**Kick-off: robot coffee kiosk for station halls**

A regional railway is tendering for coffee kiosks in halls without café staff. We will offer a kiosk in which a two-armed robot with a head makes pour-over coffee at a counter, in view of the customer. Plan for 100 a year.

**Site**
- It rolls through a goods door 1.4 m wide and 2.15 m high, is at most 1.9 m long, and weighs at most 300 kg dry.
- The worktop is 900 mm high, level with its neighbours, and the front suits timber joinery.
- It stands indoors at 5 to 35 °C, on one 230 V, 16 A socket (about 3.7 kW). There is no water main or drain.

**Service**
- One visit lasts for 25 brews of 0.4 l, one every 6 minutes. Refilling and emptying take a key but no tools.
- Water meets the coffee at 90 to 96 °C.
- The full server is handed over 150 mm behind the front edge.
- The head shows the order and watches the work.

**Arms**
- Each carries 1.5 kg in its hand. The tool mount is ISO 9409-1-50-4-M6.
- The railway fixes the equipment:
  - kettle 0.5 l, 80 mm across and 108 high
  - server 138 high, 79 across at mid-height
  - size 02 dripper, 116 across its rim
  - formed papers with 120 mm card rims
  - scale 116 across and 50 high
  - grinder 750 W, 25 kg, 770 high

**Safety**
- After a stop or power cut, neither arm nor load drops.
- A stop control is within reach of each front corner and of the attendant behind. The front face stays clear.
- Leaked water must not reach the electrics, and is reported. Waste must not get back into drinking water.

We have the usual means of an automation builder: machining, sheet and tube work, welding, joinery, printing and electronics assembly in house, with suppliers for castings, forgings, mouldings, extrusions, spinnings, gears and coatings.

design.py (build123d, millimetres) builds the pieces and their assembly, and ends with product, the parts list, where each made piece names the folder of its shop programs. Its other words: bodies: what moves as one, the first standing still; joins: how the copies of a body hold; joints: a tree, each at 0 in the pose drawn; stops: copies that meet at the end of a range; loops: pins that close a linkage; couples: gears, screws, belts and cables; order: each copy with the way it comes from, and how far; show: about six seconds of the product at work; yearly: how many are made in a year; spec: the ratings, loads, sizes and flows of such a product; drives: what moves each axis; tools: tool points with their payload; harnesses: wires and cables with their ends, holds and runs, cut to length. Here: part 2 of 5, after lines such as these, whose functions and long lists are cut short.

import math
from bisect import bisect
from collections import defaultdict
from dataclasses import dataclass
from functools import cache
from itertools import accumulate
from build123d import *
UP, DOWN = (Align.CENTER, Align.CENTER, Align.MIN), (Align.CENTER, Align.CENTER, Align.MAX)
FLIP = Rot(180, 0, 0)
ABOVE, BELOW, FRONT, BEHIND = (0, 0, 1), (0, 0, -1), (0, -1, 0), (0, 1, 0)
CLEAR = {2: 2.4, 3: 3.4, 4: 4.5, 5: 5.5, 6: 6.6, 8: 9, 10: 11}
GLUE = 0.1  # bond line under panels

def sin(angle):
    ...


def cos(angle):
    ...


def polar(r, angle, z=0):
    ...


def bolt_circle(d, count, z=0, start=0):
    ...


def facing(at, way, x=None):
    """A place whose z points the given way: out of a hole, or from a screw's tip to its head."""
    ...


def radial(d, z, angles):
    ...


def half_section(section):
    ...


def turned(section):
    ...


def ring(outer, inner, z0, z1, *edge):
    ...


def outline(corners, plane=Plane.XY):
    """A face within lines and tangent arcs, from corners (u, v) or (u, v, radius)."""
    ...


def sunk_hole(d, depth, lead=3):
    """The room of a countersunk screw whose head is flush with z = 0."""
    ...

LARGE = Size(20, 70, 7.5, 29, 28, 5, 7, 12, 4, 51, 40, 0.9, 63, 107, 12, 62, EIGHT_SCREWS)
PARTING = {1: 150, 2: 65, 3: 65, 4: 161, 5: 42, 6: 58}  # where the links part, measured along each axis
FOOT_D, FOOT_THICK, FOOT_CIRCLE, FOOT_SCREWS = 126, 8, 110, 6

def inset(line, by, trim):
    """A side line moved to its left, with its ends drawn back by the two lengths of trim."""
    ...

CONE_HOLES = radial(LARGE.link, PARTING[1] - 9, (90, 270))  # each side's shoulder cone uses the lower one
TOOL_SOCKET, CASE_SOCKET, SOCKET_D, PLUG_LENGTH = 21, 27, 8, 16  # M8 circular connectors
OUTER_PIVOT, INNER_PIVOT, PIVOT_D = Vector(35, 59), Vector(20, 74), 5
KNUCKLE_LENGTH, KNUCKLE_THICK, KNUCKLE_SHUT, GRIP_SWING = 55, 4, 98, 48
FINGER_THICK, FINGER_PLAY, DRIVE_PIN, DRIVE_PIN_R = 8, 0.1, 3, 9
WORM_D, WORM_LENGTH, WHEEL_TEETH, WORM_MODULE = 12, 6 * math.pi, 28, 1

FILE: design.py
def make_worm_wheel(side):
    """The two wheels lie half a pitch apart, as the worm's two sides do."""
    step, r = 360 / WHEEL_TEETH, WHEEL_TEETH * WORM_MODULE / 2
    first = 180 - KNUCKLE_SHUT + (step / 2 if side > 0 else 0)
    flank = ((r - 1.25, 3.6), (r - 0.6, 3.5), (r, 2.8), (r + 0.5, 2), (r + 1, 1))  # radius, half the tooth in degrees
    with BuildPart() as wheel:
        with BuildSketch():
            with BuildLine():
                for k in range(WHEEL_TEETH):
                    rise, fall = ([polar(radius, first + k * step + way * half) for radius, half in flank] for way in (-1, 1))
                    ThreePointArc(rise[::2])
                    Line(rise[-1], fall[-1])
                    ThreePointArc(fall[::2])
                    Line(fall[0], polar(flank[0][0], first + (k + 1) * step - flank[0][1]))
            make_face()
        extrude(amount=FINGER_THICK / 2 + FINGER_PLAY, both=True)
        Hole(PIVOT_D / 2)
        with Locations((DRIVE_PIN_R, 0)):
            Hole(DRIVE_PIN / 2)
    return wheel.part


SOCKET_BACK = Pos(0, 0, -7) * FLIP


def make_tool_socket():
    return turned([(0, -7), (SOCKET_D, -7), (SOCKET_D, 0), (11, 0), (11, 2), (SOCKET_D, 2), (SOCKET_D, 7), (0, 7)])


def make_tool_plug():
    return turned([(0, 7.5), (SOCKET_D, 7.5), (SOCKET_D, 2), (11, 2), (11, 10), (7, PLUG_LENGTH), (0, PLUG_LENGTH)])


# ---------------------------------------------------------------- Head, chest and post
# Sizes are from the head's centre.
HEAD = Pos(0, 285, 1635)
HEAD_R, SHELL, SEAM_GAP = 300, 3, 2.5
RIB_WIDTH, RIB_THICK = 24, 6
RIB_R = HEAD_R - SHELL - GLUE
BEZEL_WIDTH, BEZEL_BACK, BEZEL_END = 7, 4, 160
CHEST_Z, CHEST_R, NECK_BLEND = -235, 169, 40
BLEND_Z = ((HEAD_R + NECK_BLEND) ** 2 - (CHEST_R + NECK_BLEND) ** 2 + CHEST_Z ** 2) / (2 * CHEST_Z)
BLEND_CENTRE = Vector(math.sqrt((HEAD_R + NECK_BLEND) ** 2 - BLEND_Z ** 2), BLEND_Z)
NECK_R, NECK_Z, _ = BLEND_CENTRE.normalized() * HEAD_R  # where the chest's flare meets the head
# The breast seam, seen from 35 degrees below the chest's centre; it stops short of each light ring, so that the shell stays one piece
CHEST_LINE, LINE_PLACE = ((-106, -27), (-46, 8), (-23, -12), (23, -12), (46, 8), (106, -27)), Rot(35, 0, 0)
BEAM_NOTCH, NOTCH_PLACE = ((-32, -100), (32, -100), (32, 69, 5), (-32, 69, 5)), Rot(60, 0, 0)
ARM_ROOT, ARM_DROOP = (22, -316), 10
SOCKET_REACH, SOCKET_DROOP, SOCKET_HOLE = 151, 39, 138  # the openings in the chest that the arms leave by
LIGHT_D, LIGHT_BORE, LIGHT_PROUD = 152, 133, 4
DECK_Z, DECK_D, DECK_THICK, DECK_CIRCLE = -248, 298, 4, 284
NECK_SKIRT, NECK_COLLAR, NECK_ARC = 10, 20, 59.6
FRAME_PLATE, BACK_PLATE_Y, BACK_PLATE_LOW, SHOULDER_PLATE_TOP = 8, 66, -376, 67.6
POST, POST_WALL, POST_Y, POST_KNEE, BEAM_RISE = 60, 4, 200, -440, 40
BEAM_LENGTH = (POST_Y - BACK_PLATE_Y - FRAME_PLATE) / cos(BEAM_RISE)
MAST_WIDTH, MAST_THICK, MAST_START, MAST_LEGS, MAST_BENDS = 80, 2, -70, (58, 108, 160), (45, 30)
MAST_FOOT_HOLES, DISPLAY_AT, CAMERA_AT, MAST_PITCH = 25, 118, 60, 50
# The camera's lens stands 9 behind the visor, above the tip of the V, and looks 55 degrees down on all stations and the counter's front edge.
CAMERA, CAMERA_LENS, CAMERA_PITCH, CAMERA_TILT, CAMERA_REACH, BRACKET_THICK = (24, 24, 10), (12, 18), 16, 40, 51, 4
CAMERA_SEAT = Rot(CAMERA_TILT, 0, 0) * Pos(0, CAMERA_REACH)
CAMERA_SCREWS = [CAMERA_SEAT * Pos(k * CAMERA_PITCH / 2, 0, 1 - BRACKET_THICK) * FLIP for k in (1, -1)]


def on_head(azimuth, elevation):
    """A point of the head; azimuth 0 faces the customer."""
    return Vector(sin(azimuth) * cos(elevation), -cos(azimuth) * cos(elevation), sin(elevation)) * HEAD_R


def seam(a, b, c):
    normal = (b - a).cross(c - a).normalized()
    return Plane(normal * normal.dot(a), z_dir=normal)


VISOR_TIP, VISOR_LEFT, VISOR_RIGHT = on_head(0, -30), on_head(-31, -3), on_head(31, -3)
BROW = seam(VISOR_LEFT, VISOR_RIGHT, on_head(90, 4))  # faces up
LEFT_SEAM = seam(VISOR_TIP, VISOR_LEFT, on_head(-62, 18))  # faces the left temple
RIGHT_SEAM = seam(VISOR_TIP, VISOR_RIGHT, on_head(43, 36))  # faces the crown
LEFT_JAW = seam(VISOR_TIP, on_head(-80, -55), on_head(-27, -43))  # both face up
RIGHT_JAW = seam(VISOR_TIP, on_head(28, -39), on_head(84, -49))
NAPE_SEAM, NECK_SEAM = -Plane.XZ, Plane.XY.offset(NECK_Z - SEAM_GAP / 2 + 0.4)
VISOR_SEAMS = (-BROW, -LEFT_SEAM, RIGHT_SEAM)
DOT = [(-4, -4, 4), (4, -4, 4), (4, 4, 4), (-4, 4, 4)]

# Each panel: the way it leaves its tool, the seams round it, how far it stays from them, and its openings (azimuth, elevation, corners).
PANELS = {
    "Hood": (BROW.z_dir, (BROW, -RIGHT_SEAM, -LEFT_SEAM), SEAM_GAP / 2,
             [(45, 14, [(-3.5, -17, 2), (3.5, -17, 2), (2.5, 17, 2), (-2.5, 17, 2)]), (51, 42, [(-20, -30, 2), (22, 0, 2), (-20, 30, 2)]), (39, 4, DOT)]),
    "Crown": (RIGHT_SEAM.z_dir, (RIGHT_SEAM, BROW, -LEFT_SEAM), SEAM_GAP / 2, [(-38, 14, [(-5.5, -27, 2), (5.5, -27, 2), (3, 27, 2), (-3, 27, 2)])]),
    "Temple": (on_head(-118, 25), (LEFT_SEAM, BROW), SEAM_GAP / 2, []),
    "Left cheek": (on_head(-58, -27), (-BROW, LEFT_SEAM, LEFT_JAW, -NAPE_SEAM, NECK_SEAM), SEAM_GAP / 2, []),
    "Right cheek": (on_head(58, -24), (-BROW, -RIGHT_SEAM, RIGHT_JAW, -NAPE_SEAM), SEAM_GAP / 2, [(39, -6, DOT)]),
    "Chin": (on_head(0, -60), (-LEFT_JAW, -RIGHT_JAW, NECK_SEAM, -NAPE_SEAM), SEAM_GAP / 2, []),
    "Nape": (NAPE_SEAM.z_dir, (NAPE_SEAM, -BROW, NECK_SEAM), SEAM_GAP / 2, []),  # the service cover
    "Visor": (on_head(0, -12), VISOR_SEAMS, SEAM_GAP / 2 + BEZEL_WIDTH + 0.5, []),
}
NAPE_SCREWS = [Location((0, 0, 0), BROW.z_dir, angle) * facing(on_head(180, 11), on_head(180, 11)) for angle in (-58, 0, 58)]
NAPE_FEET, NAPE_FOOT_SCREW = [Rot(0, 0, angle) for angle in (60, 120)], facing(on_head(90, -46), on_head(90, -46))
NAPE_FOOT_BOLTS, NAPE_FOOT_THICK = [Pos(124, y) for y in (-8, 8)], 16
NAPE_HOLES = NAPE_SCREWS + [foot * NAPE_FOOT_SCREW for foot in NAPE_FEET]


def panel_place(name):
    return facing((0, 0, 0), PANELS[name][0], Vector(0, 0, 1).cross(PANELS[name][0]))


def ball_patch(outer, inner, planes, middle):
    """The part of a hollow ball that lies in front of all the planes, round the direction middle."""
    pole = Vector(middle).cross(Vector(0.1, 1, 0.2))
    with BuildPart() as patch:
        with Locations(facing((0, 0, 0), pole, -Vector(middle))):
            Sphere(outer)
            Sphere(inner, mode=Mode.SUBTRACT)
        for plane in planes:
            split(bisect_by=plane)
    return patch.solids().sort_by_distance(Vector(middle).normalized() * outer)[0]


def make_panel(name):
    pull, seams, margin, openings = PANELS[name]
    own = panel_place(name).inverse()
    with BuildPart() as panel:
        add(ball_patch(HEAD_R, HEAD_R - SHELL, [Plane(own * p.offset(margin).location) for p in seams], (0, 0, 1)))
        for azimuth, elevation, corners in openings:
            extrude(outline(corners, Plane(own * opening_place(azimuth, elevation))), -10, mode=Mode.SUBTRACT)
        if name == "Nape":
            with Locations([own * p for p in NAPE_HOLES]):
                Hole(1.7, 6)
    return panel.part


def opening_place(azimuth, elevation):
    at = on_head(azimuth, elevation)
    return facing(at, at, polar(1, azimuth))


def rib_place(plane, start, angle):
    """Where a rib lies whose middle is so many degrees along a seam from the point start."""
    return facing((0, 0, 0), plane.z_dir, start - plane.z_dir * start.dot(plane.z_dir)) * Rot(0, 0, angle)


# Each kind of rib: its seam, the places of its copies, and its length in degrees
RIBS = {
    "Brow rib": (BROW, [rib_place(BROW, on_head(180, 0), 58 * k) for k in (-2, 2)], 56),
    "Nape rib": (BROW, [rib_place(BROW, p.position, 0) for p in NAPE_SCREWS], 56),
    "Crown rib": (RIGHT_SEAM, [rib_place(RIGHT_SEAM, VISOR_RIGHT, 38 + 57 * k) for k in range(3)], 56),
    "Temple rib": (LEFT_SEAM, [rib_place(LEFT_SEAM, VISOR_LEFT, 52)], 56),
    "Left jaw rib": (LEFT_JAW, [rib_place(LEFT_JAW, VISOR_TIP, -20)], 28),
    "Right jaw rib": (RIGHT_JAW, [rib_place(RIGHT_JAW, VISOR_TIP, 33)], 54),
}


def make_rib(name):
    """A strap bonded behind a seam."""
    plane, places, arc = RIBS[name]
    level = plane.origin.dot(plane.z_dir)
    with BuildPart() as rib:
        with BuildSketch(Plane.XZ.rotated((0, 0, -arc / 2))):
            Circle(RIB_R)
            Circle(RIB_R - RIB_THICK, mode=Mode.SUBTRACT)
            Rectangle(2 * HEAD_R, RIB_WIDTH, rotation=math.degrees(math.asin(level / RIB_R)), align=(Align.MIN, Align.CENTER), mode=Mode.INTERSECT)
        revolve(axis=Axis.Z, revolution_arc=arc)
        if name == "Nape rib":
            with Locations(places[1].inverse() * NAPE_SCREWS[1]):
                Hole(1.15, 12)
    return rib.part


def make_bezel():
    ahead, edge = on_head(0, -12), SEAM_GAP / 2
    ends = [Plane((k * BEZEL_END, 0, 0), z_dir=(-k, 0, 0)) for k in (1, -1)] + [Plane.XY.offset(VISOR_TIP.Z + 6)]
    with BuildPart() as bezel:
        add(ball_patch(HEAD_R, RIB_R - 1, [p.offset(edge) for p in VISOR_SEAMS], ahead))
        add(ball_patch(HEAD_R + 1, RIB_R - 2, [p.offset(edge + BEZEL_WIDTH) for p in VISOR_SEAMS], ahead), mode=Mode.SUBTRACT)
        add(ball_patch(RIB_R, RIB_R - BEZEL_BACK, [p.offset(-10) for p in VISOR_SEAMS] + ends, ahead))
        add(ball_patch(HEAD_R + 1, RIB_R - 9, [p.offset(edge + BEZEL_WIDTH + 5) for p in VISOR_SEAMS], ahead), mode=Mode.SUBTRACT)
    return bezel.part


def arm_root(side):
    """The foot of an arm: z along axis 1, x toward the customer; side is -1 on the left."""
    return facing((side * ARM_ROOT[0], 0, ARM_ROOT[1]), (side * cos(ARM_DROOP), 0, -sin(ARM_DROOP)), (0, -1, 0))


def arm_socket(side):
    way = Vector(side * cos(SOCKET_DROOP), 0, -sin(SOCKET_DROOP))
    return facing(Vector(0, 0, CHEST_Z) + way * SOCKET_REACH, way, (0, -1, 0))


NECK_SCREWS = [Pos(polar(DECK_CIRCLE / 2, angle, DECK_Z + DECK_THICK)) for angle in (-15, 15)]
NECK_SEGMENTS = [Rot(0, 0, 60 * k + 30) for k in range(6)]
DECK_HOLES = [segment * p for segment in NECK_SEGMENTS for p in NECK_SCREWS]
SKIRT_SLOPE = 22  # where the screws of the chest sit in its flare, above the shoulders
SKIRT_SCREWS = [Rot(0, 0, angle) * facing((BLEND_CENTRE.X, 0, BLEND_Z), (cos(SKIRT_SLOPE), 0, -sin(SKIRT_SLOPE))) * Pos(0, 0, 0.1 - NECK_BLEND) for angle in (-20, 20)]


def chest_screws(front):
    return [NECK_SEGMENTS[3 * front] * SKIRT_SCREWS[0], NECK_SEGMENTS[3 * front + 2] * SKIRT_SCREWS[1]]


def body_section(inset_by, low, high):
    """Half the section through head, neck and chest, so far under the skin and between two heights."""
    with BuildSketch() as section:
        Circle(HEAD_R - inset_by)
        with Locations((0, CHEST_Z)):
            Circle(CHEST_R - inset_by)
        Polygon((0, 0), (0, CHEST_Z), BLEND_CENTRE, align=None)
        with Locations(BLEND_CENTRE):
            Circle(NECK_BLEND + inset_by, mode=Mode.SUBTRACT)
        with Locations((0, low)):
            Rectangle(HEAD_R, high - low, align=Align.MIN, mode=Mode.INTERSECT)
    return section.sketch


def make_neck_ring(drilled=True):
    """A sixth of the ring under the deck."""
    low, web, top = DECK_Z - NECK_SKIRT, DECK_Z - SHELL, DECK_Z + NECK_COLLAR
    bore, skirt = DECK_CIRCLE / 2 - 6, CHEST_R - 7
    with BuildPart() as segment:
        with BuildSketch(Plane.XZ.rotated((0, 0, -NECK_ARC / 2))):
            add(body_section(SHELL + GLUE, low, top))
            add(body_section(2 * SHELL, DECK_Z, top), mode=Mode.SUBTRACT)
            Polygon((0, low), (skirt + 0.4, low), (skirt, web), (bore + 0.2, web), (bore, DECK_Z), (0, DECK_Z), align=None, mode=Mode.SUBTRACT)
        revolve(axis=Axis.Z, revolution_arc=NECK_ARC)
        with Locations([p * Pos(0, 0, -DECK_THICK) for p in NECK_SCREWS]):
            Cone(4.3, 4.5, NECK_SKIRT, align=DOWN)
            Cone(1.8, 1.65, NECK_SKIRT, align=DOWN, mode=Mode.SUBTRACT)
        with Locations([Vector(p.position.X, p.position.Y).normalized() * (skirt - 1.3) + Vector(0, 0, DECK_Z) for p in SKIRT_SCREWS]):
            Cone(3.8, 4, NECK_SKIRT, align=DOWN)
            Cone(1.4, 1.25, NECK_SKIRT, align=DOWN, mode=Mode.SUBTRACT)
        if drilled:
            with Locations(SKIRT_SCREWS):
                Hole(1.15, 11)
        for k in (1, -1):  # draft on the ends
            split(bisect_by=Plane((0, 0, top + 5), z_dir=polar(1, k * (NECK_ARC / 2 - 90), 0.02)))
    return segment.part


def chest_place(front):
    """From the chest's centre, with z toward the middle of the half and y up."""
    return facing((0, 0, CHEST_Z), (0, -1 if front else 1, 0), (1 if front else -1, 0, 0))


def chest_seams(front):
    seams = (-Plane.XY.offset(NECK_Z), -Plane(arm_socket(1)), -Plane(arm_socket(-1)))
    return [Plane.XY.offset(0.5), *(Plane(chest_place(front).inverse() * p.location) for p in seams)]


def make_chest(front):
    with BuildPart() as chest:
        with BuildSketch(Plane((0, -CHEST_Z, 0), (-1, 0, 0), (0, 0, -1))):
            for inset_by, mode in ((0, Mode.ADD), (SHELL, Mode.SUBTRACT)):
                add(body_section(inset_by, 2 * CHEST_Z, DECK_Z + NECK_COLLAR), mode=mode)
        revolve(axis=Axis.Y, revolution_arc=180)
        for plane in chest_seams(front):
            split(bisect_by=plane)
        with BuildSketch(Plane(LINE_PLACE if front else NOTCH_PLACE)):
            if front:
                for a, b in zip(CHEST_LINE, CHEST_LINE[1:]):
                    SlotCenterPoint((Vector(a) + Vector(b)) / 2, b, SEAM_GAP)
            else:
                add(outline(BEAM_NOTCH))
        extrude(amount=CHEST_R, mode=Mode.SUBTRACT)
        with Locations([chest_place(front).inverse() * p for p in chest_screws(front)]):
            Hole(1.7, 6)
    return chest.part


CONE_SCREW, CONE_SLEEVE = CONE_HOLES[0] * Pos(0, 0, 2.9), 14


def make_shoulder_cone():
    """From the light ring to the band of axis 1; built on the right arm's foot."""
    root = Plane(arm_root(1).inverse() * arm_socket(1)).offset(LIGHT_PROUD)
    mouth = Plane.XY.offset(PARTING[1] - 1)
    with BuildPart() as cone:
        for root_d, mouth_d, mode in ((LIGHT_BORE + 9, LARGE.link + 5, Mode.ADD), (LIGHT_BORE, LARGE.link - 1, Mode.SUBTRACT)):
            for plane, d in ((root, root_d), (mouth, mouth_d)):
                with BuildSketch(plane):
                    Circle(d / 2)
            loft(mode=mode)
        with Locations(mouth.offset(-0.5)):
            Cylinder(LARGE.link / 2 + 2.4, CONE_SLEEVE, align=DOWN)
        Cylinder(LARGE.link / 2 + 0.25, 2 * PARTING[1], mode=Mode.SUBTRACT)
        with Locations(CONE_SCREW):
            add(sunk_hole(3, 4), mode=Mode.SUBTRACT)
    return cone.part


def make_light_ring():
    return turned([(LIGHT_BORE, LIGHT_PROUD), (LIGHT_D, LIGHT_PROUD, 2), (LIGHT_D, 0.2), (SOCKET_HOLE - 0.6, 0.2), (SOCKET_HOLE - 0.6, -5), (LIGHT_BORE, -5)])


def make_light_strip():
    return ring(LIGHT_BORE - 0.1, LIGHT_BORE - 3, -4, 1)


def make_shoulder_plate():
    r = FOOT_D / 2
    with BuildPart() as plate:
        extrude(outline([(-BACK_PLATE_Y, -r, 12), (r, -r, r - 1), (r, SHOULDER_PLATE_TOP, 12), (-BACK_PLATE_Y, SHOULDER_PLATE_TOP)]), FRAME_PLATE)
        Hole(35)
        with Locations(bolt_circle(FOOT_CIRCLE, FOOT_SCREWS)):
            Hole(2.5)
    return plate.part


def make_back_plate():
    with BuildPart() as plate:
        extrude(outline([(-38, BACK_PLATE_LOW, 6), (38, BACK_PLATE_LOW, 6), (42, DECK_Z), (-42, DECK_Z)]), FRAME_PLATE)
        with BuildSketch():
            with Locations((0, POST_KNEE + BEAM_LENGTH * sin(BEAM_RISE) + 5)):
                SlotOverall(56, 22, rotation=90)
        extrude(amount=FRAME_PLATE, mode=Mode.SUBTRACT)
    return plate.part


MAST_FEET = [Pos(k * MAST_PITCH / 2, MAST_START - MAST_FOOT_HOLES) for k in (1, -1)]


def make_deck():
    with BuildPart() as deck:
        with BuildSketch():
            Circle(DECK_D / 2)
            RectangleRounded(40, 90, 12, mode=Mode.SUBTRACT)
            with Locations((90, 0), (-90, 0)):
                RectangleRounded(70, 120, 25, mode=Mode.SUBTRACT)
            with Locations([(p.position.X, p.position.Y) for p in DECK_HOLES]):
                Circle(CLEAR[4] / 2, mode=Mode.SUBTRACT)
            with Locations(MAST_FEET + [foot * bolt for foot in NAPE_FEET for bolt in NAPE_FOOT_BOLTS]):
                Circle(2, mode=Mode.SUBTRACT)
        extrude(amount=DECK_THICK)
    return deck.part


def make_nape_foot():
    """Reaches from the deck over the neck ring to the service cover's lower edge."""
    low, collar = DECK_Z + DECK_THICK, DECK_Z + NECK_COLLAR + 2
    top = low + NAPE_FOOT_THICK
    with BuildPart() as foot:
        extrude(outline([(106, low), (DECK_D / 2, low), (182, collar, 6), (230, collar), (230, -192), (196, -198, 6), (142, top, 10), (106, top, 3)], Plane.XZ), 15, both=True)
        Sphere(RIB_R, rotation=(0, 0, 180), mode=Mode.INTERSECT)
        with Locations([bolt * Pos(0, 0, top) for bolt in NAPE_FOOT_BOLTS]):
            Hole(CLEAR[4] / 2, NAPE_FOOT_THICK)
        with Locations(NAPE_FOOT_SCREW):
            Hole(1.15, 12)
    return foot.part


def mast_line():
    """The mast's underside, from its foot forward and up."""
    points = [Vector(0, 0)]
    for leg, angle in zip(MAST_LEGS, (0, *accumulate(MAST_BENDS))):
        points.append(points[-1] + Vector(polar(leg, angle)))
    return [(p.X, p.Y, 2 * MAST_THICK)[:3 if 0 < k < 3 else 2] for k, p in enumerate(points)]


def on_mast(distance):
    """A place on the mast's upper leg, with z toward the visor."""
    (u, v, _), angle = mast_line()[2], sum(MAST_BENDS)
    return facing((u + distance * cos(angle), 0, v + distance * sin(angle)), (sin(angle), 0, -cos(angle)), (0, 1, 0))


def make_mast():
    with BuildPart() as mast:
        extrude(outline(mast_line() + inset(mast_line(), MAST_THICK, (0, 0))[::-1], Plane.XZ), MAST_WIDTH / 2, both=True)
        with Locations([(MAST_FOOT_HOLES, k * MAST_PITCH / 2) for k in (1, -1)]):
            Hole(CLEAR[4] / 2, 5)
        with Locations([on_mast(d) * Pos(k * MAST_PITCH / 2, 0) for d in (DISPLAY_AT, CAMERA_AT) for k in (1, -1)]):
            Hole(CLEAR[3] / 2, 5)
    return mast.part


def make_display():
    with BuildPart() as display:
        Box(200, 70, 10, align=UP)
        with GridLocations(MAST_PITCH, 0, 2, 1):
            Hole(1.5, 6)
    return display.part


def make_camera():
    with BuildPart() as camera:
        Box(*CAMERA, align=UP)
        Cylinder(CAMERA_LENS[0] / 2, CAMERA_LENS[1], align=UP)
        with GridLocations(CAMERA_PITCH, 0, 2, 1):
            Hole(1, 5)
    return camera.part


def make_camera_bracket():
    """A foot on the mast, and an arm that reaches past the display's lower edge to the visor."""
    with BuildPart() as bracket:
        with Locations(CAMERA_SEAT * Pos(0, CAMERA[1] / 2)):
            Box(CAMERA[0], CAMERA_REACH + CAMERA[1] / 2, BRACKET_THICK, align=(Align.CENTER, Align.MAX, Align.MAX))
        split(bisect_by=Plane.XY)
        Box(MAST_PITCH + 12, 20, 9, align=UP)
        with GridLocations(MAST_PITCH, 0, 2, 1):
            Hole(1.15)
        with Locations(CAMERA_SCREWS):
            add(sunk_hole(2, BRACKET_THICK), mode=Mode.SUBTRACT)
    return bracket.part


def square_tube(size, wall, length, start=0, end=0, holes=()):
    """Along z from 0; start and end are mitres about x. Each hole is (place, diameter, depth)."""
    with BuildPart() as tube:
        with BuildSketch(Plane.XY.offset(-size)):
            RectangleRounded(size, size, 2 * wall)
            RectangleRounded(size - 2 * wall, size - 2 * wall, wall, mode=Mode.SUBTRACT)
        extrude(amount=length + 2 * size)
        split(bisect_by=Plane((0, 0, 0), z_dir=(0, -sin(start), cos(start))))
        split(bisect_by=Plane((0, 0, length), z_dir=(0, sin(end), -cos(end))))
        for place, d, depth in holes:
            with Locations(place):
                Hole(d / 2, depth)
    return tube.part


# ---------------------------------------------------------------- Door lock, nuts, washer and stop button as sold
CAM_LOCK_D = 19  # barrel's thread
CAM_LOCK_FLAT = 16  # barrel across its two flats
CAM_LOCK_L = 16  # barrel length under the head
CAM_LOCK_HEAD = 23  # head diameter
CAM_LOCK_HEADH = 2.5  # head height
CAM_LOCK_PLUG = 13  # plug diameter
CAM_LOCK_AF = 22  # nut across flats
CAM_LOCK_NUT = 3  # nut thickness
CAM_LOCK_DOOR = 2  # door thickness that the nut is drawn for
CAM_LOCK_CAM = 35  # cam length from the plug's axis
CAM_LOCK_CAMW = 16  # cam width
CAM_LOCK_CAMT = 2  # cam thickness
CAM_LOCK_OFFSET = 0  # cam's tip stands back from its root by; turned over, it stands forward
CAM_LOCK_SCREW = 8  # cam screw's head, across flats
CAM_LOCK_KEYW = 7.5  # key blade width
CAM_LOCK_KEYL = 16  # key blade length in the plug


def make_cam_lock_barrel():
    with BuildPart() as barrel:
        Cylinder(CAM_LOCK_D / 2, CAM_LOCK_L, align=(Align.CENTER, Align.CENTER, Align.MAX))
        Box(CAM_LOCK_D, CAM_LOCK_FLAT, 2 * CAM_LOCK_L, mode=Mode.INTERSECT)
        Cylinder(CAM_LOCK_HEAD / 2, CAM_LOCK_HEADH, align=(Align.CENTER, Align.CENTER, Align.MIN))
        chamfer(barrel.edges().group_by(Axis.Z)[-1], 0.4 * CAM_LOCK_HEADH)
        Cylinder(CAM_LOCK_PLUG / 2 + 0.05, 3 * CAM_LOCK_L, mode=Mode.SUBTRACT)
    return barrel.part


def make_cam_lock_plug():
    root = -CAM_LOCK_L - 0.2  # the cam's near side
    with BuildPart() as plug:
        with Locations((0, 0, CAM_LOCK_HEADH)):
            Cylinder(CAM_LOCK_PLUG / 2, CAM_LOCK_HEADH + CAM_LOCK_L + 0.2, align=(Align.CENTER, Align.CENTER, Align.MAX))
            Box(2.3, CAM_LOCK_KEYW + 0.3, 2 * CAM_LOCK_KEYL + 1, mode=Mode.SUBTRACT)  # keyway
        with BuildSketch(Plane.XY.offset(root - CAM_LOCK_CAMT)):
            Circle(CAM_LOCK_CAMW / 2)
            Rectangle(CAM_LOCK_CAMW / 2 + 4, CAM_LOCK_CAMW, align=(Align.MIN, Align.CENTER))
        extrude(amount=CAM_LOCK_CAMT)
        with Locations((CAM_LOCK_CAMW / 2 + 2, 0, root)):  # the step of an offset cam
            Box(CAM_LOCK_CAMT, CAM_LOCK_CAMW, CAM_LOCK_OFFSET + CAM_LOCK_CAMT, align=(Align.MIN, Align.CENTER, Align.MAX))
        with Locations((CAM_LOCK_CAMW / 2 + 2, 0, root - CAM_LOCK_OFFSET)):
            Box(CAM_LOCK_CAM - CAM_LOCK_CAMW / 2 - 2, CAM_LOCK_CAMW, CAM_LOCK_CAMT, align=(Align.MIN, Align.CENTER, Align.MAX))
        fillet(plug.edges().filter_by(Axis.Z).group_by(Axis.X)[-1], 3)
        with BuildSketch(Plane.XY.offset(root - 5.5)):
            RegularPolygon(CAM_LOCK_SCREW / 2, 6, major_radius=False)
        extrude(amount=5.5 - CAM_LOCK_CAMT)  # the cam's screw
    return plug.part


def make_cam_lock_nut():
    with BuildPart() as nut:
        with BuildSketch(Plane.XY.offset(-CAM_LOCK_DOOR - CAM_LOCK_NUT)):
            RegularPolygon(CAM_LOCK_AF / 2, 6, major_radius=False)
            Circle(CAM_LOCK_D / 2 + 0.05, mode=Mode.SUBTRACT)
        extrude(amount=CAM_LOCK_NUT)
    return nut.part


RIVET_NUT_D = 5  # thread
RIVET_NUT_BODY = 6.9  # body diameter
RIVET_NUT_HEAD = 7.9  # head diameter
RIVET_NUT_HT = 0.6  # head thickness
RIVET_NUT_L = 12.5  # whole length before setting
RIVET_NUT_TL = 5.5  # threaded length, at the far end
RIVET_NUT_NECK = 5.6  # bore of the thin-walled neck


def make_rivet_nut_nut():
    with BuildPart() as nut:
        Cylinder(RIVET_NUT_HEAD / 2, RIVET_NUT_HT, align=(Align.CENTER, Align.CENTER, Align.MIN))
        Cylinder(RIVET_NUT_BODY / 2, RIVET_NUT_L - RIVET_NUT_HT, align=(Align.CENTER, Align.CENTER, Align.MAX))
        chamfer(nut.faces().sort_by(Axis.Z)[0].edges(), 0.4)
        with Locations((0, 0, (RIVET_NUT_HT - RIVET_NUT_L) / 2 - 0.3)):
            with PolarLocations(RIVET_NUT_BODY / 2, 24):  # straight knurl
                Box(0.3, 0.06 * RIVET_NUT_BODY, RIVET_NUT_L - RIVET_NUT_HT - 0.6, mode=Mode.SUBTRACT)
        Cylinder(RIVET_NUT_D / 2, 3 * RIVET_NUT_L, mode=Mode.SUBTRACT)
        with Locations((0, 0, RIVET_NUT_HT - RIVET_NUT_L + RIVET_NUT_TL)):  # the neck that folds
            Cylinder(RIVET_NUT_NECK / 2, RIVET_NUT_L, align=(Align.CENTER, Align.CENTER, Align.MIN), mode=Mode.SUBTRACT)
    return nut.part


FLANGE_NUT_D = 5  # thread, major diameter
FLANGE_NUT_S = 8  # across flats
FLANGE_NUT_M = 5  # height with the flange
FLANGE_NUT_DC = 11.8  # flange diameter
FLANGE_NUT_EDGE = 1  # flange thickness at its edge
FLANGE_NUT_TEETH = 20  # teeth under the flange
FLANGE_NUT_TOOTH = 0.23  # depth of the teeth at the edge


def make_flange_nut_nut():
    up = (Align.CENTER, Align.CENTER, Align.MIN)
    with BuildPart() as nut:
        with BuildSketch():
            RegularPolygon(FLANGE_NUT_S / 2, 6, major_radius=False)
        extrude(amount=FLANGE_NUT_M)
        Cone(0.475 * FLANGE_NUT_S + 1.732 * FLANGE_NUT_M, 0.475 * FLANGE_NUT_S, FLANGE_NUT_M, align=up, mode=Mode.INTERSECT)  # takes the top corners off
        Cylinder(FLANGE_NUT_DC / 2, FLANGE_NUT_EDGE, align=up)
        with Locations((0, 0, FLANGE_NUT_EDGE)):
            Cone(FLANGE_NUT_DC / 2, FLANGE_NUT_S / 2, 0.22 * (FLANGE_NUT_DC - FLANGE_NUT_S), align=up)  # the flange slopes up to the flats
        Cylinder(FLANGE_NUT_D / 2, FLANGE_NUT_M, align=up, mode=Mode.SUBTRACT)
        Cone(0.55 * FLANGE_NUT_D, 0.5 * FLANGE_NUT_D, 0.05 * FLANGE_NUT_D, align=up, mode=Mode.SUBTRACT)
    # one gap between teeth: steep on the side that bites when the nut turns loose
    with BuildPart() as gap:
        for r in (0.3 * FLANGE_NUT_DC, 0.55 * FLANGE_NUT_DC):
            wide = 5.6 * r / FLANGE_NUT_TEETH
            with BuildSketch(Plane.YZ.offset(r)):
                Polygon((0, -0.01), (wide, -0.01), (0, 2 * FLANGE_NUT_TOOTH * r / FLANGE_NUT_DC), align=None)
        loft()
    with BuildPart() as cut:
        add(nut.part)
        with PolarLocations(0, FLANGE_NUT_TEETH):
            add(gap.part, mode=Mode.SUBTRACT)
    return cut.part


SPRING_WASHER_OD = 11.8  # outer diameter, greatest
SPRING_WASHER_S = 1.6  # thickness, pressed flat
SPRING_WASHER_B = 2.5  # width of the section


def make_spring_washer_washer():
    with BuildPart() as washer:
        Cylinder(SPRING_WASHER_OD / 2, SPRING_WASHER_S, align=(Align.CENTER, Align.CENTER, Align.MIN))
        Cylinder(SPRING_WASHER_OD / 2 - SPRING_WASHER_B, 3 * SPRING_WASHER_S, mode=Mode.SUBTRACT)
        with Locations(Location((SPRING_WASHER_OD / 2, 0, SPRING_WASHER_S / 2), (30, 0, 0))):  # the slanting split
            Box(SPRING_WASHER_OD / 2, 0.12 * SPRING_WASHER_B + 0.1, 4 * SPRING_WASHER_S, mode=Mode.SUBTRACT)
    return washer.part


EMERGENCY_STOP_D = 22  # threaded body in the hole
EMERGENCY_STOP_COLLAR = 29.5  # collar diameter
EMERGENCY_STOP_COLLAR_H = 11  # collar height
EMERGENCY_STOP_HEAD = 40  # mushroom head diameter
EMERGENCY_STOP_HEAD_H = 19  # head height
EMERGENCY_STOP_RISE = 39  # head's top above the panel, without a key
EMERGENCY_STOP_TRAVEL = 5  # travel to the latch
EMERGENCY_STOP_KEY_D = 0  # lock barrel in the head, 0 for twist release
EMERGENCY_STOP_PANEL = 2  # panel thickness that it is drawn for
EMERGENCY_STOP_MAX_PANEL = 5  # thickest panel
EMERGENCY_STOP_NUT = 29  # fixing ring diameter
EMERGENCY_STOP_NUT_H = 6  # fixing ring height
EMERGENCY_STOP_DEEP = 47  # depth behind the panel's front, without solder tabs
EMERGENCY_STOP_BLOCK_W = 10  # width of one contact block
EMERGENCY_STOP_BLOCK_L = 38  # length of the contact blocks
EMERGENCY_STOP_BLOCKS = 2  # contact blocks side by side
EMERGENCY_STOP_SCREW = 5.5  # head of a terminal screw, turned from behind (0: solder tabs)
EMERGENCY_STOP_TERM_W = 0  # solder tab's width (0: screw terminals)
EMERGENCY_STOP_TERM_T = 0  # solder tab's thickness
EMERGENCY_STOP_TERM_L = 0  # solder tab's length


def make_emergency_stop_body():
    with BuildPart() as body:
        Cylinder(EMERGENCY_STOP_COLLAR / 2, EMERGENCY_STOP_COLLAR_H, align=(Align.CENTER, Align.CENTER, Align.MIN))
        fillet(body.edges().group_by(Axis.Z)[-1], 1.2)
        Cylinder(EMERGENCY_STOP_D / 2, EMERGENCY_STOP_MAX_PANEL + EMERGENCY_STOP_NUT_H + 2, rotation=(180, 0, 0), align=(Align.CENTER, Align.CENTER, Align.MIN))
        with Locations((0, 0, EMERGENCY_STOP_COLLAR_H)):
            Cylinder(0.41 * EMERGENCY_STOP_D + 0.15, 2 * EMERGENCY_STOP_TRAVEL + 2, mode=Mode.SUBTRACT)  # the head's stem slides here
    return body.part


def make_emergency_stop_head():
    with BuildPart() as head:
        with Locations((0, 0, EMERGENCY_STOP_RISE - EMERGENCY_STOP_HEAD_H / 2)):
            Cylinder(EMERGENCY_STOP_HEAD / 2, EMERGENCY_STOP_HEAD_H)
        fillet(head.edges().group_by(Axis.Z)[-1], 0.5 * EMERGENCY_STOP_HEAD_H)
        fillet(head.edges().group_by(Axis.Z)[0], 1.5)
        with Locations((0, 0, EMERGENCY_STOP_COLLAR_H - 0.8)):
            Cylinder(0.41 * EMERGENCY_STOP_D, EMERGENCY_STOP_RISE - EMERGENCY_STOP_COLLAR_H - 2, align=(Align.CENTER, Align.CENTER, Align.MIN))
        if EMERGENCY_STOP_KEY_D:
            with Locations((0, 0, EMERGENCY_STOP_RISE - 1)):
                Cylinder(EMERGENCY_STOP_KEY_D / 2, 5, align=(Align.CENTER, Align.CENTER, Align.MIN))
            with Locations((0, 0, EMERGENCY_STOP_RISE + 4)):
                Box(2, 0.55 * EMERGENCY_STOP_KEY_D, 6, mode=Mode.SUBTRACT)  # keyway
        else:
            with BuildSketch(Plane.XY.offset(EMERGENCY_STOP_RISE)):  # arrows that show the way to turn
                for a in (0, 120, 240):
                    SlotArc(CenterArc((0, 0), 0.19 * EMERGENCY_STOP_HEAD, a, 60), 0.035 * EMERGENCY_STOP_HEAD)
                    with Locations(Location((0.19 * EMERGENCY_STOP_HEAD * math.cos(math.radians(a)), 0.19 * EMERGENCY_STOP_HEAD * math.sin(math.radians(a)), 0), (0, 0, a + 30))):
                        RegularPolygon(0.07 * EMERGENCY_STOP_HEAD, 3)
            extrude(amount=-0.7, mode=Mode.SUBTRACT)
    return head.part

def make_emergency_stop_nut():
    with BuildPart() as nut:
        with Locations((0, 0, -EMERGENCY_STOP_PANEL - EMERGENCY_STOP_NUT_H / 2)):
            Cylinder(EMERGENCY_STOP_NUT / 2, EMERGENCY_STOP_NUT_H)
            with PolarLocations(EMERGENCY_STOP_NUT / 2, 12):
                Cylinder(0.05 * EMERGENCY_STOP_NUT, EMERGENCY_STOP_NUT_H, mode=Mode.SUBTRACT)
            Cylinder(EMERGENCY_STOP_D / 2, EMERGENCY_STOP_NUT_H, mode=Mode.SUBTRACT)
    return nut.part


def make_emergency_stop_contacts():
    top = -EMERGENCY_STOP_MAX_PANEL - EMERGENCY_STOP_NUT_H - 2
    with BuildPart() as contacts:
        with Locations((0, 0, top - 3)):
            Box(EMERGENCY_STOP_COLLAR, EMERGENCY_STOP_COLLAR, 6)  # coupling on the body's end
        fillet(contacts.edges().filter_by(Axis.Z), 2)
        with Locations((0, 0, (top - 6 - EMERGENCY_STOP_DEEP) / 2)):
            with GridLocations(EMERGENCY_STOP_BLOCK_W, 0, EMERGENCY_STOP_BLOCKS, 1):
                Box(EMERGENCY_STOP_BLOCK_W - 0.3, EMERGENCY_STOP_BLOCK_L, EMERGENCY_STOP_DEEP + top - 6)
        if EMERGENCY_STOP_SCREW:
            with GridLocations(EMERGENCY_STOP_BLOCK_W, EMERGENCY_STOP_BLOCK_L, EMERGENCY_STOP_BLOCKS, 2):
                with Locations((0, 0, 8 - EMERGENCY_STOP_DEEP)):
                    Box(4.5, 12, 4.5, mode=Mode.SUBTRACT)  # the wire goes in at the block's end
            with GridLocations(EMERGENCY_STOP_BLOCK_W, EMERGENCY_STOP_BLOCK_L - 10, EMERGENCY_STOP_BLOCKS, 2):
                with Locations((0, 0, -EMERGENCY_STOP_DEEP)):
                    Cylinder(EMERGENCY_STOP_SCREW / 2 + 0.5, 6, mode=Mode.SUBTRACT)
                with Locations((0, 0, 2.2 - EMERGENCY_STOP_DEEP)):
                    Cylinder(EMERGENCY_STOP_SCREW / 2, 2.4)  # terminal screw, sunk
                with Locations((0, 0, 1 - EMERGENCY_STOP_DEEP)):
                    Box(EMERGENCY_STOP_SCREW, 1, 1.6, mode=Mode.SUBTRACT)
        else:
            with Locations((0, 0, -EMERGENCY_STOP_DEEP - EMERGENCY_STOP_TERM_L / 2)):
                with GridLocations(EMERGENCY_STOP_BLOCK_W, EMERGENCY_STOP_BLOCK_L - 1.6 * EMERGENCY_STOP_TERM_W, EMERGENCY_STOP_BLOCKS, 2):
                    Box(EMERGENCY_STOP_TERM_W, EMERGENCY_STOP_TERM_T, EMERGENCY_STOP_TERM_L)
    return contacts.part


# ---------------------------------------------------------------- Counter
COUNTER_WIDTH, WORKTOP, APRON_HEIGHT, FLOOR_GAP = 1650, 900, 330, 30
COUNTER_DEPTH = 1230
BOARD, PANEL, REBATE = 18, 12, 9  # plywood
PLINTH_INSET, SLAT_WIDTH, SLAT_DEPTH, SLAT_LENGTH, SLAT_PITCH = 55, 18, 16, 565, 35.5
CORNER_BLOCK, CORNER_LENGTH = 30, 280
FRONT_SLATS = 41  # between the two at the corners
SIDE_SLATS = 29
RAIL, RAIL_WALL, CASTOR_HEIGHT, CASTOR_PLATE, CASTOR_PAD, CASTOR_PITCH, CASTOR_INSET = 40, 2, 82, 6, 125, 58, 78
PLINTH_X, PLINTH_Y = COUNTER_WIDTH / 2 - PLINTH_INSET, COUNTER_DEPTH / 2 - PLINTH_INSET
FRAME_X, FRAME_Y = PLINTH_X - SLAT_DEPTH - PANEL, PLINTH_Y - SLAT_DEPTH - PANEL
FRAME_LOW, FRAME_TOP = CASTOR_HEIGHT + CASTOR_PLATE, WORKTOP - BOARD
SHELF = FRAME_LOW + RAIL + BOARD
# Each plinth panel hangs on four M5 screws, below the apron and between two slats. Set down on the floor it passes under the apron,
# and bares the castors' adjusting wheels and the units behind it.
PANEL_HEIGHT, PANEL_SCREWS, PANEL_SCREW_OUT, RIVET_HOLE, SHELF_SCREW_X = SLAT_LENGTH, (180, 530), 4, 7, 500
DOOR_WIDTH, DOOR_LOW, DOOR_HIGH, DOOR_GAP, HINGE_LENGTH, HINGE_LEAF, HINGE_PIN = 660, 140, 560, 2, 360, 20, 3
MULLION, LOCK_X, LOCK_PLAY, KEEPER, KEEPER_PITCH = 60, DOOR_WIDTH - 30, 0.3, (80, 60, 4), (28, 40)
POST_FOOT, FOOT_BOLT_X, FOOT_RAILS = (300, 210, 12), 120, (FRAME_Y - RAIL / 2, FRAME_Y - RAIL / 2 - 160)
POST_AT = HEAD.position.Y + POST_Y
FOOT_LOW = WORKTOP + 0.5  # the foot stands on four steel sleeves, clear of the wood, on a bead of sealant
POST_LOW = FOOT_LOW + POST_FOOT[2]
POST_MITRE = (90 - BEAM_RISE) / 2
CABLE_HOLE, CORD_AT, VENT_AT = (0, POST_AT - 12), (630, 360), (340, 455)
STOP_HEIGHT, STOP_AT = 780, {"Right apron": 280, "Back apron": 200, "Left apron": -280}  # one button within reach of each front corner, one behind
GLAND_D, VENT_D, STOP_PANEL, STOP_POCKET = 20, 60, EMERGENCY_STOP_MAX_PANEL, 56
SLEEVE_D, SLEEVE_WALL, SLEEVE_LENGTH = 18, 3.5, FOOT_LOW - FRAME_TOP + RAIL  # through rail and worktop
EARTH_BOSS, POST_EARTH_AT = 24, (60, sum(FOOT_RAILS) / 2)

# Stations on the worktop
KETTLE_AT, SERVER_AT, SCALE_AT, DRIPPER_AT, DISPENSER_AT, GRINDER_AT = (-568, -165), (-322, -395), (-10, -165), (320, -315), (622, -245), (642, 400)
TRAY, TRAY_THICK, TRAY_HOLE, WIDE_HOLE = 170, 3, 104, 140
TRAY_STUD_PITCH, TRAY_STUD_LENGTH = 132, 25
SPOUT_D, SPOUT_WALL, SPOUT_REACH, SPOUT_HEIGHT, SPOUT_BEND, SPOUT_DROP = 19, 1.5, 130, 250, 40, 70
SHANK_D, SHANK_THREAD, SHANK_LENGTH = 20, 45, 70  # under the spout
LINER_D, LINER_BORE, BUNG_LENGTH = 5, 4, 10  # the water runs in a thin liner and never touches the cold spout
STAND_HEIGHT, STAND_ROD, STAND_FOOT, STAND_HEAD, STAND_RING = 112, 10, 74, 48, (110, 62, 3)
DISPENSER_LOW, DISPENSER_BOX, DISPENSER_POST, DISPENSER_POST_X, DISPENSER_POST_TOP = 186, 62, 25, 100, 270
PAPER_TUBE, PAPER_TUBE_WALL, PAPER_TUBE_LENGTH, PAPER_TUBE_LOW = 130, 3, 200, 80
PAPER_CONE, PAPER_STACK, PAPER_RIM, PAPER_PITCH, PAPER_LOW = 71, 150, 120, 4, 52
DROPPER, DROPPER_LOW, DROPPER_TOP, SCROLL_D, SCROLL_CIRCLE = 136, 30, DISPENSER_BOX - 4, 26, 136
DROPPER_SCREWS = [Pos(x, y, DROPPER_TOP - 7) * FLIP for x in (-29, 29) for y in (-62, 62)]
DROPPER_LEAD, DISPENSER_WALL, DISPENSER_ROOT = facing((-DISPENSER_POST / 2, 0, 12), (-1, 0, 0)), 2, -BOARD - RAIL - 4
SCALE_LEAD, SCALE_LEAD_HOLE, GRINDER_HOLE, GRINDER_LEADS = (85, -60), 16, 40, 7
WELL_DEPTHS, WELL_WALL, WELL_LEDGE, WELL_FLANGE, WELL_FLAT, WELL_FALL = {TRAY_HOLE: 40, WIDE_HOLE: 60}, 1, 6, 6, 60, 5
WASTE_D, WASTE_BORE, WASTE_FLANGE, WASTE_LENGTH, WASTE_TIP, WASTE_SEAL, DRAIN_BORE = 40, 35, (54, 1.5), 20, 50, 2, 16
SEAT_DEPTH, SEAT_FLAT, SEAT_SLOPE, SEAT_WALL = 10, 88, 30, 1.5  # the dish that centres the server
JET_D, PIPE_WALL, JET_BEND, JET_R, JET_ROOT, JET_ARM, JET_MOUTH, CHECK_VALVE, CHECK_GRIP = 6, 1, 12, 46, -95, -33, -8, 62, 15
JET_LINE = [(JET_R, JET_ROOT), (JET_R, JET_ARM), (0, JET_ARM), (0, JET_MOUTH)]
CHUTE_REACH, CHUTE_MOUTH = 165, 130  # spent filters are tipped into the opening behind the scale
CHUTE_D, CHUTE_WALL, CHUTE_LEAN = 140, 3, 40
CHUTES = {"Chute collar": (70, 0, CHUTE_LEAN / 2), "Chute": (545, -CHUTE_LEAN / 2, -CHUTE_LEAN)}  # length and mitres
CHUTE_AT, SCALE_LEAD_AT = (SCALE_AT[0], SCALE_AT[1] + CHUTE_REACH), (SCALE_AT[0] - SCALE_LEAD[1], SCALE_AT[1] + SCALE_LEAD[0])
# Each station: its tray, how that is turned, how much further its rear studs stand, its well, and the hole over this.
STATIONS = {KETTLE_AT: ("Kettle tray", 90, SPOUT_REACH - 50, "Kettle well", WIDE_HOLE), SERVER_AT: ("Rinse tray", 180, 0, "Rinse well", WIDE_HOLE),
            SCALE_AT: ("Scale tray", 90, CHUTE_REACH, "Scale well", WIDE_HOLE), DRIPPER_AT: ("Tray", 0, 0, "Drain well", TRAY_HOLE),
            DISPENSER_AT: ("Dispenser tray", 0, 0, "Drain well", TRAY_HOLE)}
TRAY_STUDS = {spot: [Pos(spot) * Rot(0, 0, turn) * Pos(x, k * TRAY_STUD_PITCH / 2) for x in (-TRAY_STUD_PITCH / 2, TRAY_STUD_PITCH / 2 + reach) for k in (1, -1)]
              for spot, (_, turn, reach, *_) in STATIONS.items()}
SPOUT_EARTH_AT = (KETTLE_AT[0] + 50, KETTLE_AT[1] + 95)
SPOUT_AT = (KETTLE_AT[0], KETTLE_AT[1] + SPOUT_REACH)

LONG_RAIL, SHORT_RAIL = 2 * (FRAME_X - RAIL), 2 * (FRAME_Y - RAIL)
LEG_NUTS = [p * Pos(0, k * PANEL_SCREW_OUT) for z in PANEL_SCREWS for p, k in zip(radial(RAIL, z - FRAME_LOW, (0, 90)), (-1, 1))]
TUBES = {
    "Leg": (RAIL, RAIL_WALL, FRAME_TOP - FRAME_LOW, 0, 0, [(p, RIVET_HOLE, 4) for p in LEG_NUTS]),
    "Long rail": (RAIL, RAIL_WALL, LONG_RAIL, 0, 0, [(radial(RAIL, LONG_RAIL / 2 + k * SHELF_SCREW_X, [0])[0], 3.2, 4) for k in (1, -1)]),
    "Post rail": (RAIL, RAIL_WALL, LONG_RAIL, 0, 0, [(radial(RAIL, LONG_RAIL / 2 + k * FOOT_BOLT_X, [0])[0], SLEEVE_D, RAIL + 7) for k in (1, -1)]),
    "Side rail": (RAIL, RAIL_WALL, SHORT_RAIL, 0, 0, []),
    "Dispenser rail": (RAIL, RAIL_WALL, SHORT_RAIL, 0, 0, [(radial(RAIL, SHORT_RAIL / 2 + DISPENSER_AT[1], [0])[0], DISPENSER_POST + 0.2, RAIL + 9)]),
    "Post": (POST, POST_WALL, HEAD.position.Z + POST_KNEE - POST_LOW, 0, POST_MITRE, []),
    "Beam": (POST, POST_WALL, BEAM_LENGTH, -POST_MITRE, BEAM_RISE, []),
}
FOOT_BOLTS = [(k * FOOT_BOLT_X, y) for k in (1, -1) for y in FOOT_RAILS]
SHELF_SCREWS = [(k * SHELF_SCREW_X, j * (FRAME_Y - RAIL / 2)) for k in (1, -1) for j in (1, 0, -1)]
HINGE_SCREWS = [(DOOR_LOW + DOOR_HIGH) / 2 + k * (HINGE_LENGTH / 2 - 30) for k in (-1, 0, 1)]
# Each door's hinge line on its panel. Behind the right door are the electrics, behind the left the canisters, and behind the side door bin, pump, valve and boiler.
SIDE_HINGE = -8 * SLAT_PITCH  # it takes a slat's place
DOORS = {"Back panel": {"right door": Pos(-DOOR_WIDTH - MULLION / 2, HINGE_SCREWS[1]), "left door": Pos(DOOR_WIDTH + MULLION / 2, HINGE_SCREWS[1]) * Rot(0, 0, 180)},
         "Left panel": {"side door": Pos(SIDE_HINGE, HINGE_SCREWS[1])}}
DOOR_PILOTS, JAMB_PILOTS = ([Pos(k * (HINGE_LEAF - 6), z - HINGE_SCREWS[1]) for z in HINGE_SCREWS] for k in (1, -1))
KEEPER_AT, KEEPER_SCREWS = Pos(DOOR_WIDTH + MULLION / 2, 0), [Pos(k * KEEPER_PITCH[0] / 2, j * KEEPER_PITCH[1] / 2) for k in (1, -1) for j in (1, -1)]
DOOR_HEIGHT, SILL_SLAT = DOOR_HIGH - DOOR_LOW - 2 * DOOR_GAP, DOOR_LOW - FLOOR_GAP
# Each plinth panel: half its width, and half the width of the frame behind it.
PLINTH_PANELS = {"Front panel": (PLINTH_X, FRAME_X), "Side panel": (FRAME_Y, FRAME_Y), "Back panel": (PLINTH_X, FRAME_X), "Left panel": (FRAME_Y, FRAME_Y)}

# Bought units on the shelf: name in the trade, size, place, grams
UNITS = {
    "Mains box": ("mains distribution box with 2-pole RCBO 16 A 30 mA, branch fuses, IEC outlets and earth bar", (160, 110, 90), (480, 360), 900),
    "Safety unit": ("two-channel safety relay with manual reset, twin contactors for 230 V 16 A and 48 V, braking clamps, fused outputs and IEC outlets, enclosed", (280, 110, 90), (200, 360), 1600),
    "Left arm supply": ("enclosed power supply 230 V to 48 V 336 W, 840 W for 5 s", (215, 115, 50), (200, -20), 900),
    "Right arm supply": ("enclosed power supply 230 V to 48 V 336 W, 840 W for 5 s, second arm", (215, 115, 50), (480, -20), 900),
    "Logic supply": ("enclosed power supply 230 V to 24 V 108 W", (129, 97, 30), (-20, -20), 350),
    "Computer": ("fanless control computer 24 V 40 W with two CAN ports, outputs and router", (220, 150, 60), (-100, 380), 1800),
    "Pump": ("diaphragm water pump 24 V 20 W with flow meter and filter, food grade", (150, 90, 80), (-585, -310), 900),
    "Rinse valve": ("three-way solenoid valve 24 V 6 W, food grade, IP65", (80, 70, 60), (-600, -190), 200),
    "Leak sensor": ("leak sensor 24 V, potted", (50, 36, 20), (-310, -145), 40),
    "Boiler": ("hot water boiler 230 V 2000 W with thermostat, thermal fuse, relief valve and venting three-way outlet valve", (160, 160, 400), (-365, -280), 4500),
}
CANISTER, CANISTER_WALL, FRESH_AT, WASTE_AT = (200, 380, 240), 2, (-580, 320), (-360, 320)
CANISTER_NECK, NECK_D, NECK_OFFSET, CAP_HEIGHT = 20, 104, 110, 30
# Drains and relief end in the open, so far above the waste canister's open neck: nothing in it can reach the drinking water, and it slides out freely.
AIR_GAP, OUTFALL_AT, OUTFALL_R, OUTFALL_PITCH, STUB_LENGTH = 36, (WASTE_AT[0], WASTE_AT[1] - NECK_OFFSET), 32, 55, 50
OUTFALL_WIDTH, OUTFALL_THICK, OUTFALL_RISE, OUTFALL_LEG, OUTFALL_SCREWS = 110, 2, 15, 125, (80, 100)  # the bracket
RELIEF_D, RELIEF_BEND, RELIEF_FALL, RELIEF_HEIGHT, RELIEF_GRIP = 8, 20, 3, 380, 12
EAR, EAR_THICK = 16, 2
# All that holds water stands in a spill tray at the left
SPILL_TRAY, SPILL_WALL, SPILL_AT, BIN, BIN_AT = (438, 900, 30), 3, (-470, 66), (300, 200, 220), (-412, 0)
WALL_X, WALL_Y, WALL_HOUSING = -240, -110, 5
SHELF_X, SHELF_Y = LONG_RAIL / 2 - 5, FRAME_Y - 2
WALLS = {"Side wall": (SHELF_Y - WALL_Y, PANEL, 250), "Front wall": (SHELF_X - WALL_X - PANEL / 2, PANEL, 600)}
HOSE_TIE_X, HOSE_TIE_TOP, HOSE_TIE_PITCH, HOSE_FALL, HOSE_STACK = WALL_X + 35, 695, 325, 40, 34  # the drains fall along the front wall
MOUNT, MOUNT_SADDLE, MOUNT_SCREW = (12, 24, 3), 7, 12  # a screwed saddle for a cable tie
HOSE_MOUNTS = {spot: [facing((HOSE_TIE_X + j * HOSE_TIE_PITCH, WALL_Y + PANEL / 2, HOSE_TIE_TOP - k * HOSE_STACK + j * HOSE_FALL), FRONT, (-HOSE_TIE_PITCH, 0, -HOSE_FALL)) for j in range(k, -1, -1)]
               for k, spot in enumerate((SCALE_AT, DRIPPER_AT, DISPENSER_AT))}
WALL_MOUNTS = {name: facing((HOSE_TIE_X, WALL_Y + 1.5 * PANEL, 410 + 30 * k), BEHIND, (-1, 0, 0)) for k, name in enumerate(("leak sensor", "rinse valve", "pump", "boiler", "boiler power"))}
WALL_MOUNTS["boiler plug"] = facing((120, WALL_Y + 1.5 * PANEL, 530), BEHIND, (-1, 0, 0))
TOP_MOUNTS = {name: facing((x, y, FRAME_TOP), BELOW, polar(1, heading)) for name, (x, y, heading) in {
    "frame earth": (380, 420, 180), "post earth": (180, 420, 180), "earth run": (-150, 200, 225), "spout earth": (-410, -12, 200), "grinder power": (530, 440, 0), "suction": (-620, 220, 270)}.items()}
WALL_PLACES = {"Side wall": Pos(WALL_X, WALL_Y, SHELF - WALL_HOUSING) * Rot(0, 0, 90), "Front wall": Pos(WALL_X + PANEL / 2, WALL_Y + PANEL, SHELF - WALL_HOUSING)}
OUTFALL = Pos(*OUTFALL_AT, SHELF + SPILL_WALL + CANISTER[2] + CANISTER_NECK + AIR_GAP + OUTFALL_RISE)
OUTFALL_REACH, OUTFALL_STUBS = WALL_X - PANEL / 2 - OUTFALL_AT[0], [Pos(polar(OUTFALL_R, k * OUTFALL_PITCH)) for k in (2, -2, 1, 0, -1)]
OUTFALL_HOLES = [facing((OUTFALL_REACH, k * OUTFALL_SCREWS[0] / 2, -OUTFALL_SCREWS[1]), (-1, 0, 0)) for k in (1, -1)]
WALL_PILOTS = {"Side wall": [OUTFALL * p for p in OUTFALL_HOLES], "Front wall": [p * Pos(0, MOUNT_SCREW) for p in (*WALL_MOUNTS.values(), *sum(HOSE_MOUNTS.values(), []))]}
LEVEL_SWITCH, LEVEL_SWITCH_D = facing((WALL_X - PANEL / 2, WASTE_AT[1] + 50, SHELF + 190), (-1, 0, 0), (0, 0, 1)), 28
DUCT, DUCT_X, DUCT_Y, DUCT_PITCH, SOCKET_HEIGHT = (820, 60, 40), 200, 170, 20, 16
CLIPS = {"Wire clip": (10, 3.5, 16), "Fine wire clip": (10, 2, 16), "Cable clip": (20, 10, 9)}  # foot, eye and height
# Each unit's sockets: those that face the duct, named for the unit they lead to, and the rows on its top.
SOCKETS = {
    "Mains box": (("Safety unit", "Logic supply", "Left arm supply", "Right arm supply"), [("earth",)]),
    "Safety unit": (("Computer", "", "Left arm supply", "", "Right arm supply", "Mains box"),
                    [("left arm", "right arm", "boiler", "grinder"), ("left stop", "back stop", "right stop")]),
    "Left arm supply": (("", "", "", "Safety unit", "Mains box"), []),
    "Right arm supply": (("Safety unit", "Mains box", "", "", ""), []),
    "Logic supply": (("", "Computer", "Mains box"), []),
    "Computer": (("Logic supply", "", "Safety unit"),
                 [("pump", "rinse valve", "scale", "dropper"), ("boiler", "leak sensor", "", "grinder"), ("level switch", "camera", "display", "arms")]),
    "Pump": ((), [("out", "in", "lead")]),
    "Rinse valve": ((), [("rinse", "in"), ("out", "lead")]),
    "Leak sensor": ((), [("lead",)]),
    "Boiler": ((), [("in", "", "lead"), ("out", "", "mains")]),
}


def make_tube(name):
    return square_tube(*TUBES[name])


def make_bolt_sleeve():
    return ring(SLEEVE_D, SLEEVE_D - 2 * SLEEVE_WALL, 0, SLEEVE_LENGTH)


def wood_screw_hole(depth):
    return turned([(0, 0), (8, 0), (4.5, -1.75), (4.5, -depth), (0, -depth)])


def make_castor_plate():
    with BuildPart() as plate:
        with BuildSketch():
            with Locations((CASTOR_INSET - CASTOR_PAD / 2,) * 2):
                RectangleRounded(CASTOR_PAD, CASTOR_PAD, 4)
            with GridLocations(CASTOR_PITCH, CASTOR_PITCH, 2, 2):
                Circle(3, mode=Mode.SUBTRACT)
        extrude(amount=CASTOR_PLATE)
    return plate.part


def make_castor():
    """A levelling castor, standing on its lowered foot."""
    with BuildPart() as castor:
        with Locations((0, 0, CASTOR_HEIGHT)):
            Box(73, 73, 4, align=DOWN)
            with GridLocations(CASTOR_PITCH, CASTOR_PITCH, 2, 2):
                Hole(CLEAR[6] / 2)
        revolve(half_section([(0, 0), (52, 0, 2), (52, 12), (24, 14), (24, 20), (68, 20), (62, 62), (56, CASTOR_HEIGHT - 4), (0, CASTOR_HEIGHT - 4)]), Axis.Z)
        with Locations((36, 0, 27)):
            Cylinder(25, 25, rotation=(90, 0, 0))
    return castor.part


def make_post_foot():
    with BuildPart() as foot:
        with BuildSketch():
            with Locations((0, sum(FOOT_RAILS) / 2)):
                RectangleRounded(*POST_FOOT[:2], 12)
            with Locations(FOOT_BOLTS):
                Circle(CLEAR[10] / 2, mode=Mode.SUBTRACT)
            with Locations((0, POST_AT)):
                RectangleRounded(POST - 10, POST - 10, 6, mode=Mode.SUBTRACT)
        extrude(amount=POST_FOOT[2])
    return foot.part


DISPENSER_POST_AT = (DISPENSER_AT[0] + DISPENSER_POST_X, DISPENSER_AT[1])
WORKTOP_HOLES = [*((p, SLEEVE_D + 2) for p in FOOT_BOLTS), *((p, station[-1] + 2 * WELL_FLANGE + 2) for p, station in STATIONS.items()), (CABLE_HOLE, 40), (SPOUT_AT, SHANK_D + 0.5),
                 (DISPENSER_POST_AT, DISPENSER_POST + 0.5), (CHUTE_AT, CHUTE_D + 2 * GLUE), (GRINDER_AT, GRINDER_HOLE), (SPOUT_EARTH_AT, 22), (POST_EARTH_AT, 22),
                 (SCALE_LEAD_AT, 22)]
STUD_HOLE, STUD_HOLES = 8, [(p.position.X, p.position.Y) for studs in TRAY_STUDS.values() for p in studs]
PILOT_D, TOP_PILOTS = 2.8, [Pos(0, 0, -FRAME_TOP) * p * Pos(0, MOUNT_SCREW) for p in TOP_MOUNTS.values()]


def make_worktop():
    with BuildPart() as top:
        Box(COUNTER_WIDTH - 2 * REBATE, COUNTER_DEPTH - 2 * REBATE, BOARD, align=UP)
        for at, d in WORKTOP_HOLES:
            with Locations(at):
                Hole(d / 2)
        with Locations(STUD_HOLES):
            Hole(STUD_HOLE / 2)
        with Locations(TOP_PILOTS):
            Hole(PILOT_D / 2, PANEL)
    return top.part


def unit_place(name):
    x, y = UNITS[name][2]
    return Pos(x, y, SHELF + SPILL_WALL * (x < WALL_X))


def unit_ears(name):
    _, size, (x, y), _ = UNITS[name]
    return [(x + k * (size[0] + EAR) / 2, y) for k in (1, -1)]


SHELF_PILOTS = [p for name in UNITS for p in unit_ears(name)]


def make_shelf():
    with BuildPart() as shelf:
        Box(2 * SHELF_X, 2 * SHELF_Y, BOARD, align=UP)
        with BuildSketch(Plane.XY.offset(BOARD)):  # housings for the two walls
            SlotCenterPoint((WALL_X, SHELF_Y), (WALL_X, WALL_Y), PANEL)
            SlotCenterPoint((SHELF_X, WALL_Y + PANEL), (WALL_X, WALL_Y + PANEL), PANEL)
        extrude(amount=-WALL_HOUSING, mode=Mode.SUBTRACT)
        with Locations([(x, y, BOARD) for x, y in SHELF_SCREWS]):
            add(wood_screw_hole(BOARD), mode=Mode.SUBTRACT)
        with Locations(SHELF_PILOTS):
            Hole(PILOT_D / 2)
        with Locations(CORD_AT):
            Hole(GLAND_D / 2 + 0.25)
        with Locations(VENT_AT):
            Hole(VENT_D / 2)
    return shelf.part


def make_wall(name):
    with BuildPart() as wall:
        Box(*WALLS[name], align=(Align.MIN, Align.CENTER, Align.MIN))
        with Locations([WALL_PLACES[name].inverse() * p for p in WALL_PILOTS[name]]):
            Hole(PILOT_D / 2, PANEL)
    return wall.part


def make_tie_mount():
    """The cable lies along x on the saddle, and the tie passes under it."""
    with BuildPart() as mount:
        with BuildSketch():
            with Locations((0, MOUNT_SCREW / 2)):
                RectangleRounded(*MOUNT[:2], 2)
        extrude(amount=MOUNT[2])
        Box(MOUNT[0], 6, MOUNT_SADDLE, align=UP)
        with Locations((0, 0, MOUNT[2])):
            Box(5.5, 6, 2, align=UP, mode=Mode.SUBTRACT)
        with Locations((0, MOUNT_SCREW)):
            Hole(2.25)
    return mount.part


def make_outfall_bracket():
    """Holds the drains' stubs and the relief pipe over the waste canister, and keeps their splashes from the electrics."""
    t, tip = OUTFALL_THICK, -OUTFALL_WIDTH / 2
    with BuildPart() as bracket:
        extrude(outline([(tip, 0), (OUTFALL_REACH - t, 0, t), (OUTFALL_REACH - t, -OUTFALL_LEG), (OUTFALL_REACH, -OUTFALL_LEG), (OUTFALL_REACH, t, 2 * t), (tip, t)], Plane.XZ),
                OUTFALL_WIDTH / 2, both=True)
        with Locations(OUTFALL_STUBS):
            Hole(DRAIN_BORE / 2 + 0.1)
        with Locations((-OUTFALL_R, 0)):
            Hole(RELIEF_D / 2 + 0.5)
        with Locations(OUTFALL_HOLES):
            Hole(2.25, 2 * t)
    return bracket.part


def make_drain_stub():
    return ring(DRAIN_BORE, DRAIN_BORE - 2 * PIPE_WALL, 0, STUB_LENGTH)


RELIEF_PORT = facing((OUTFALL_AT[0] - OUTFALL_R - UNITS["Boiler"][2][0], UNITS["Boiler"][1][1] / 2 + 3, RELIEF_HEIGHT), (0, cos(RELIEF_FALL), -sin(RELIEF_FALL)))
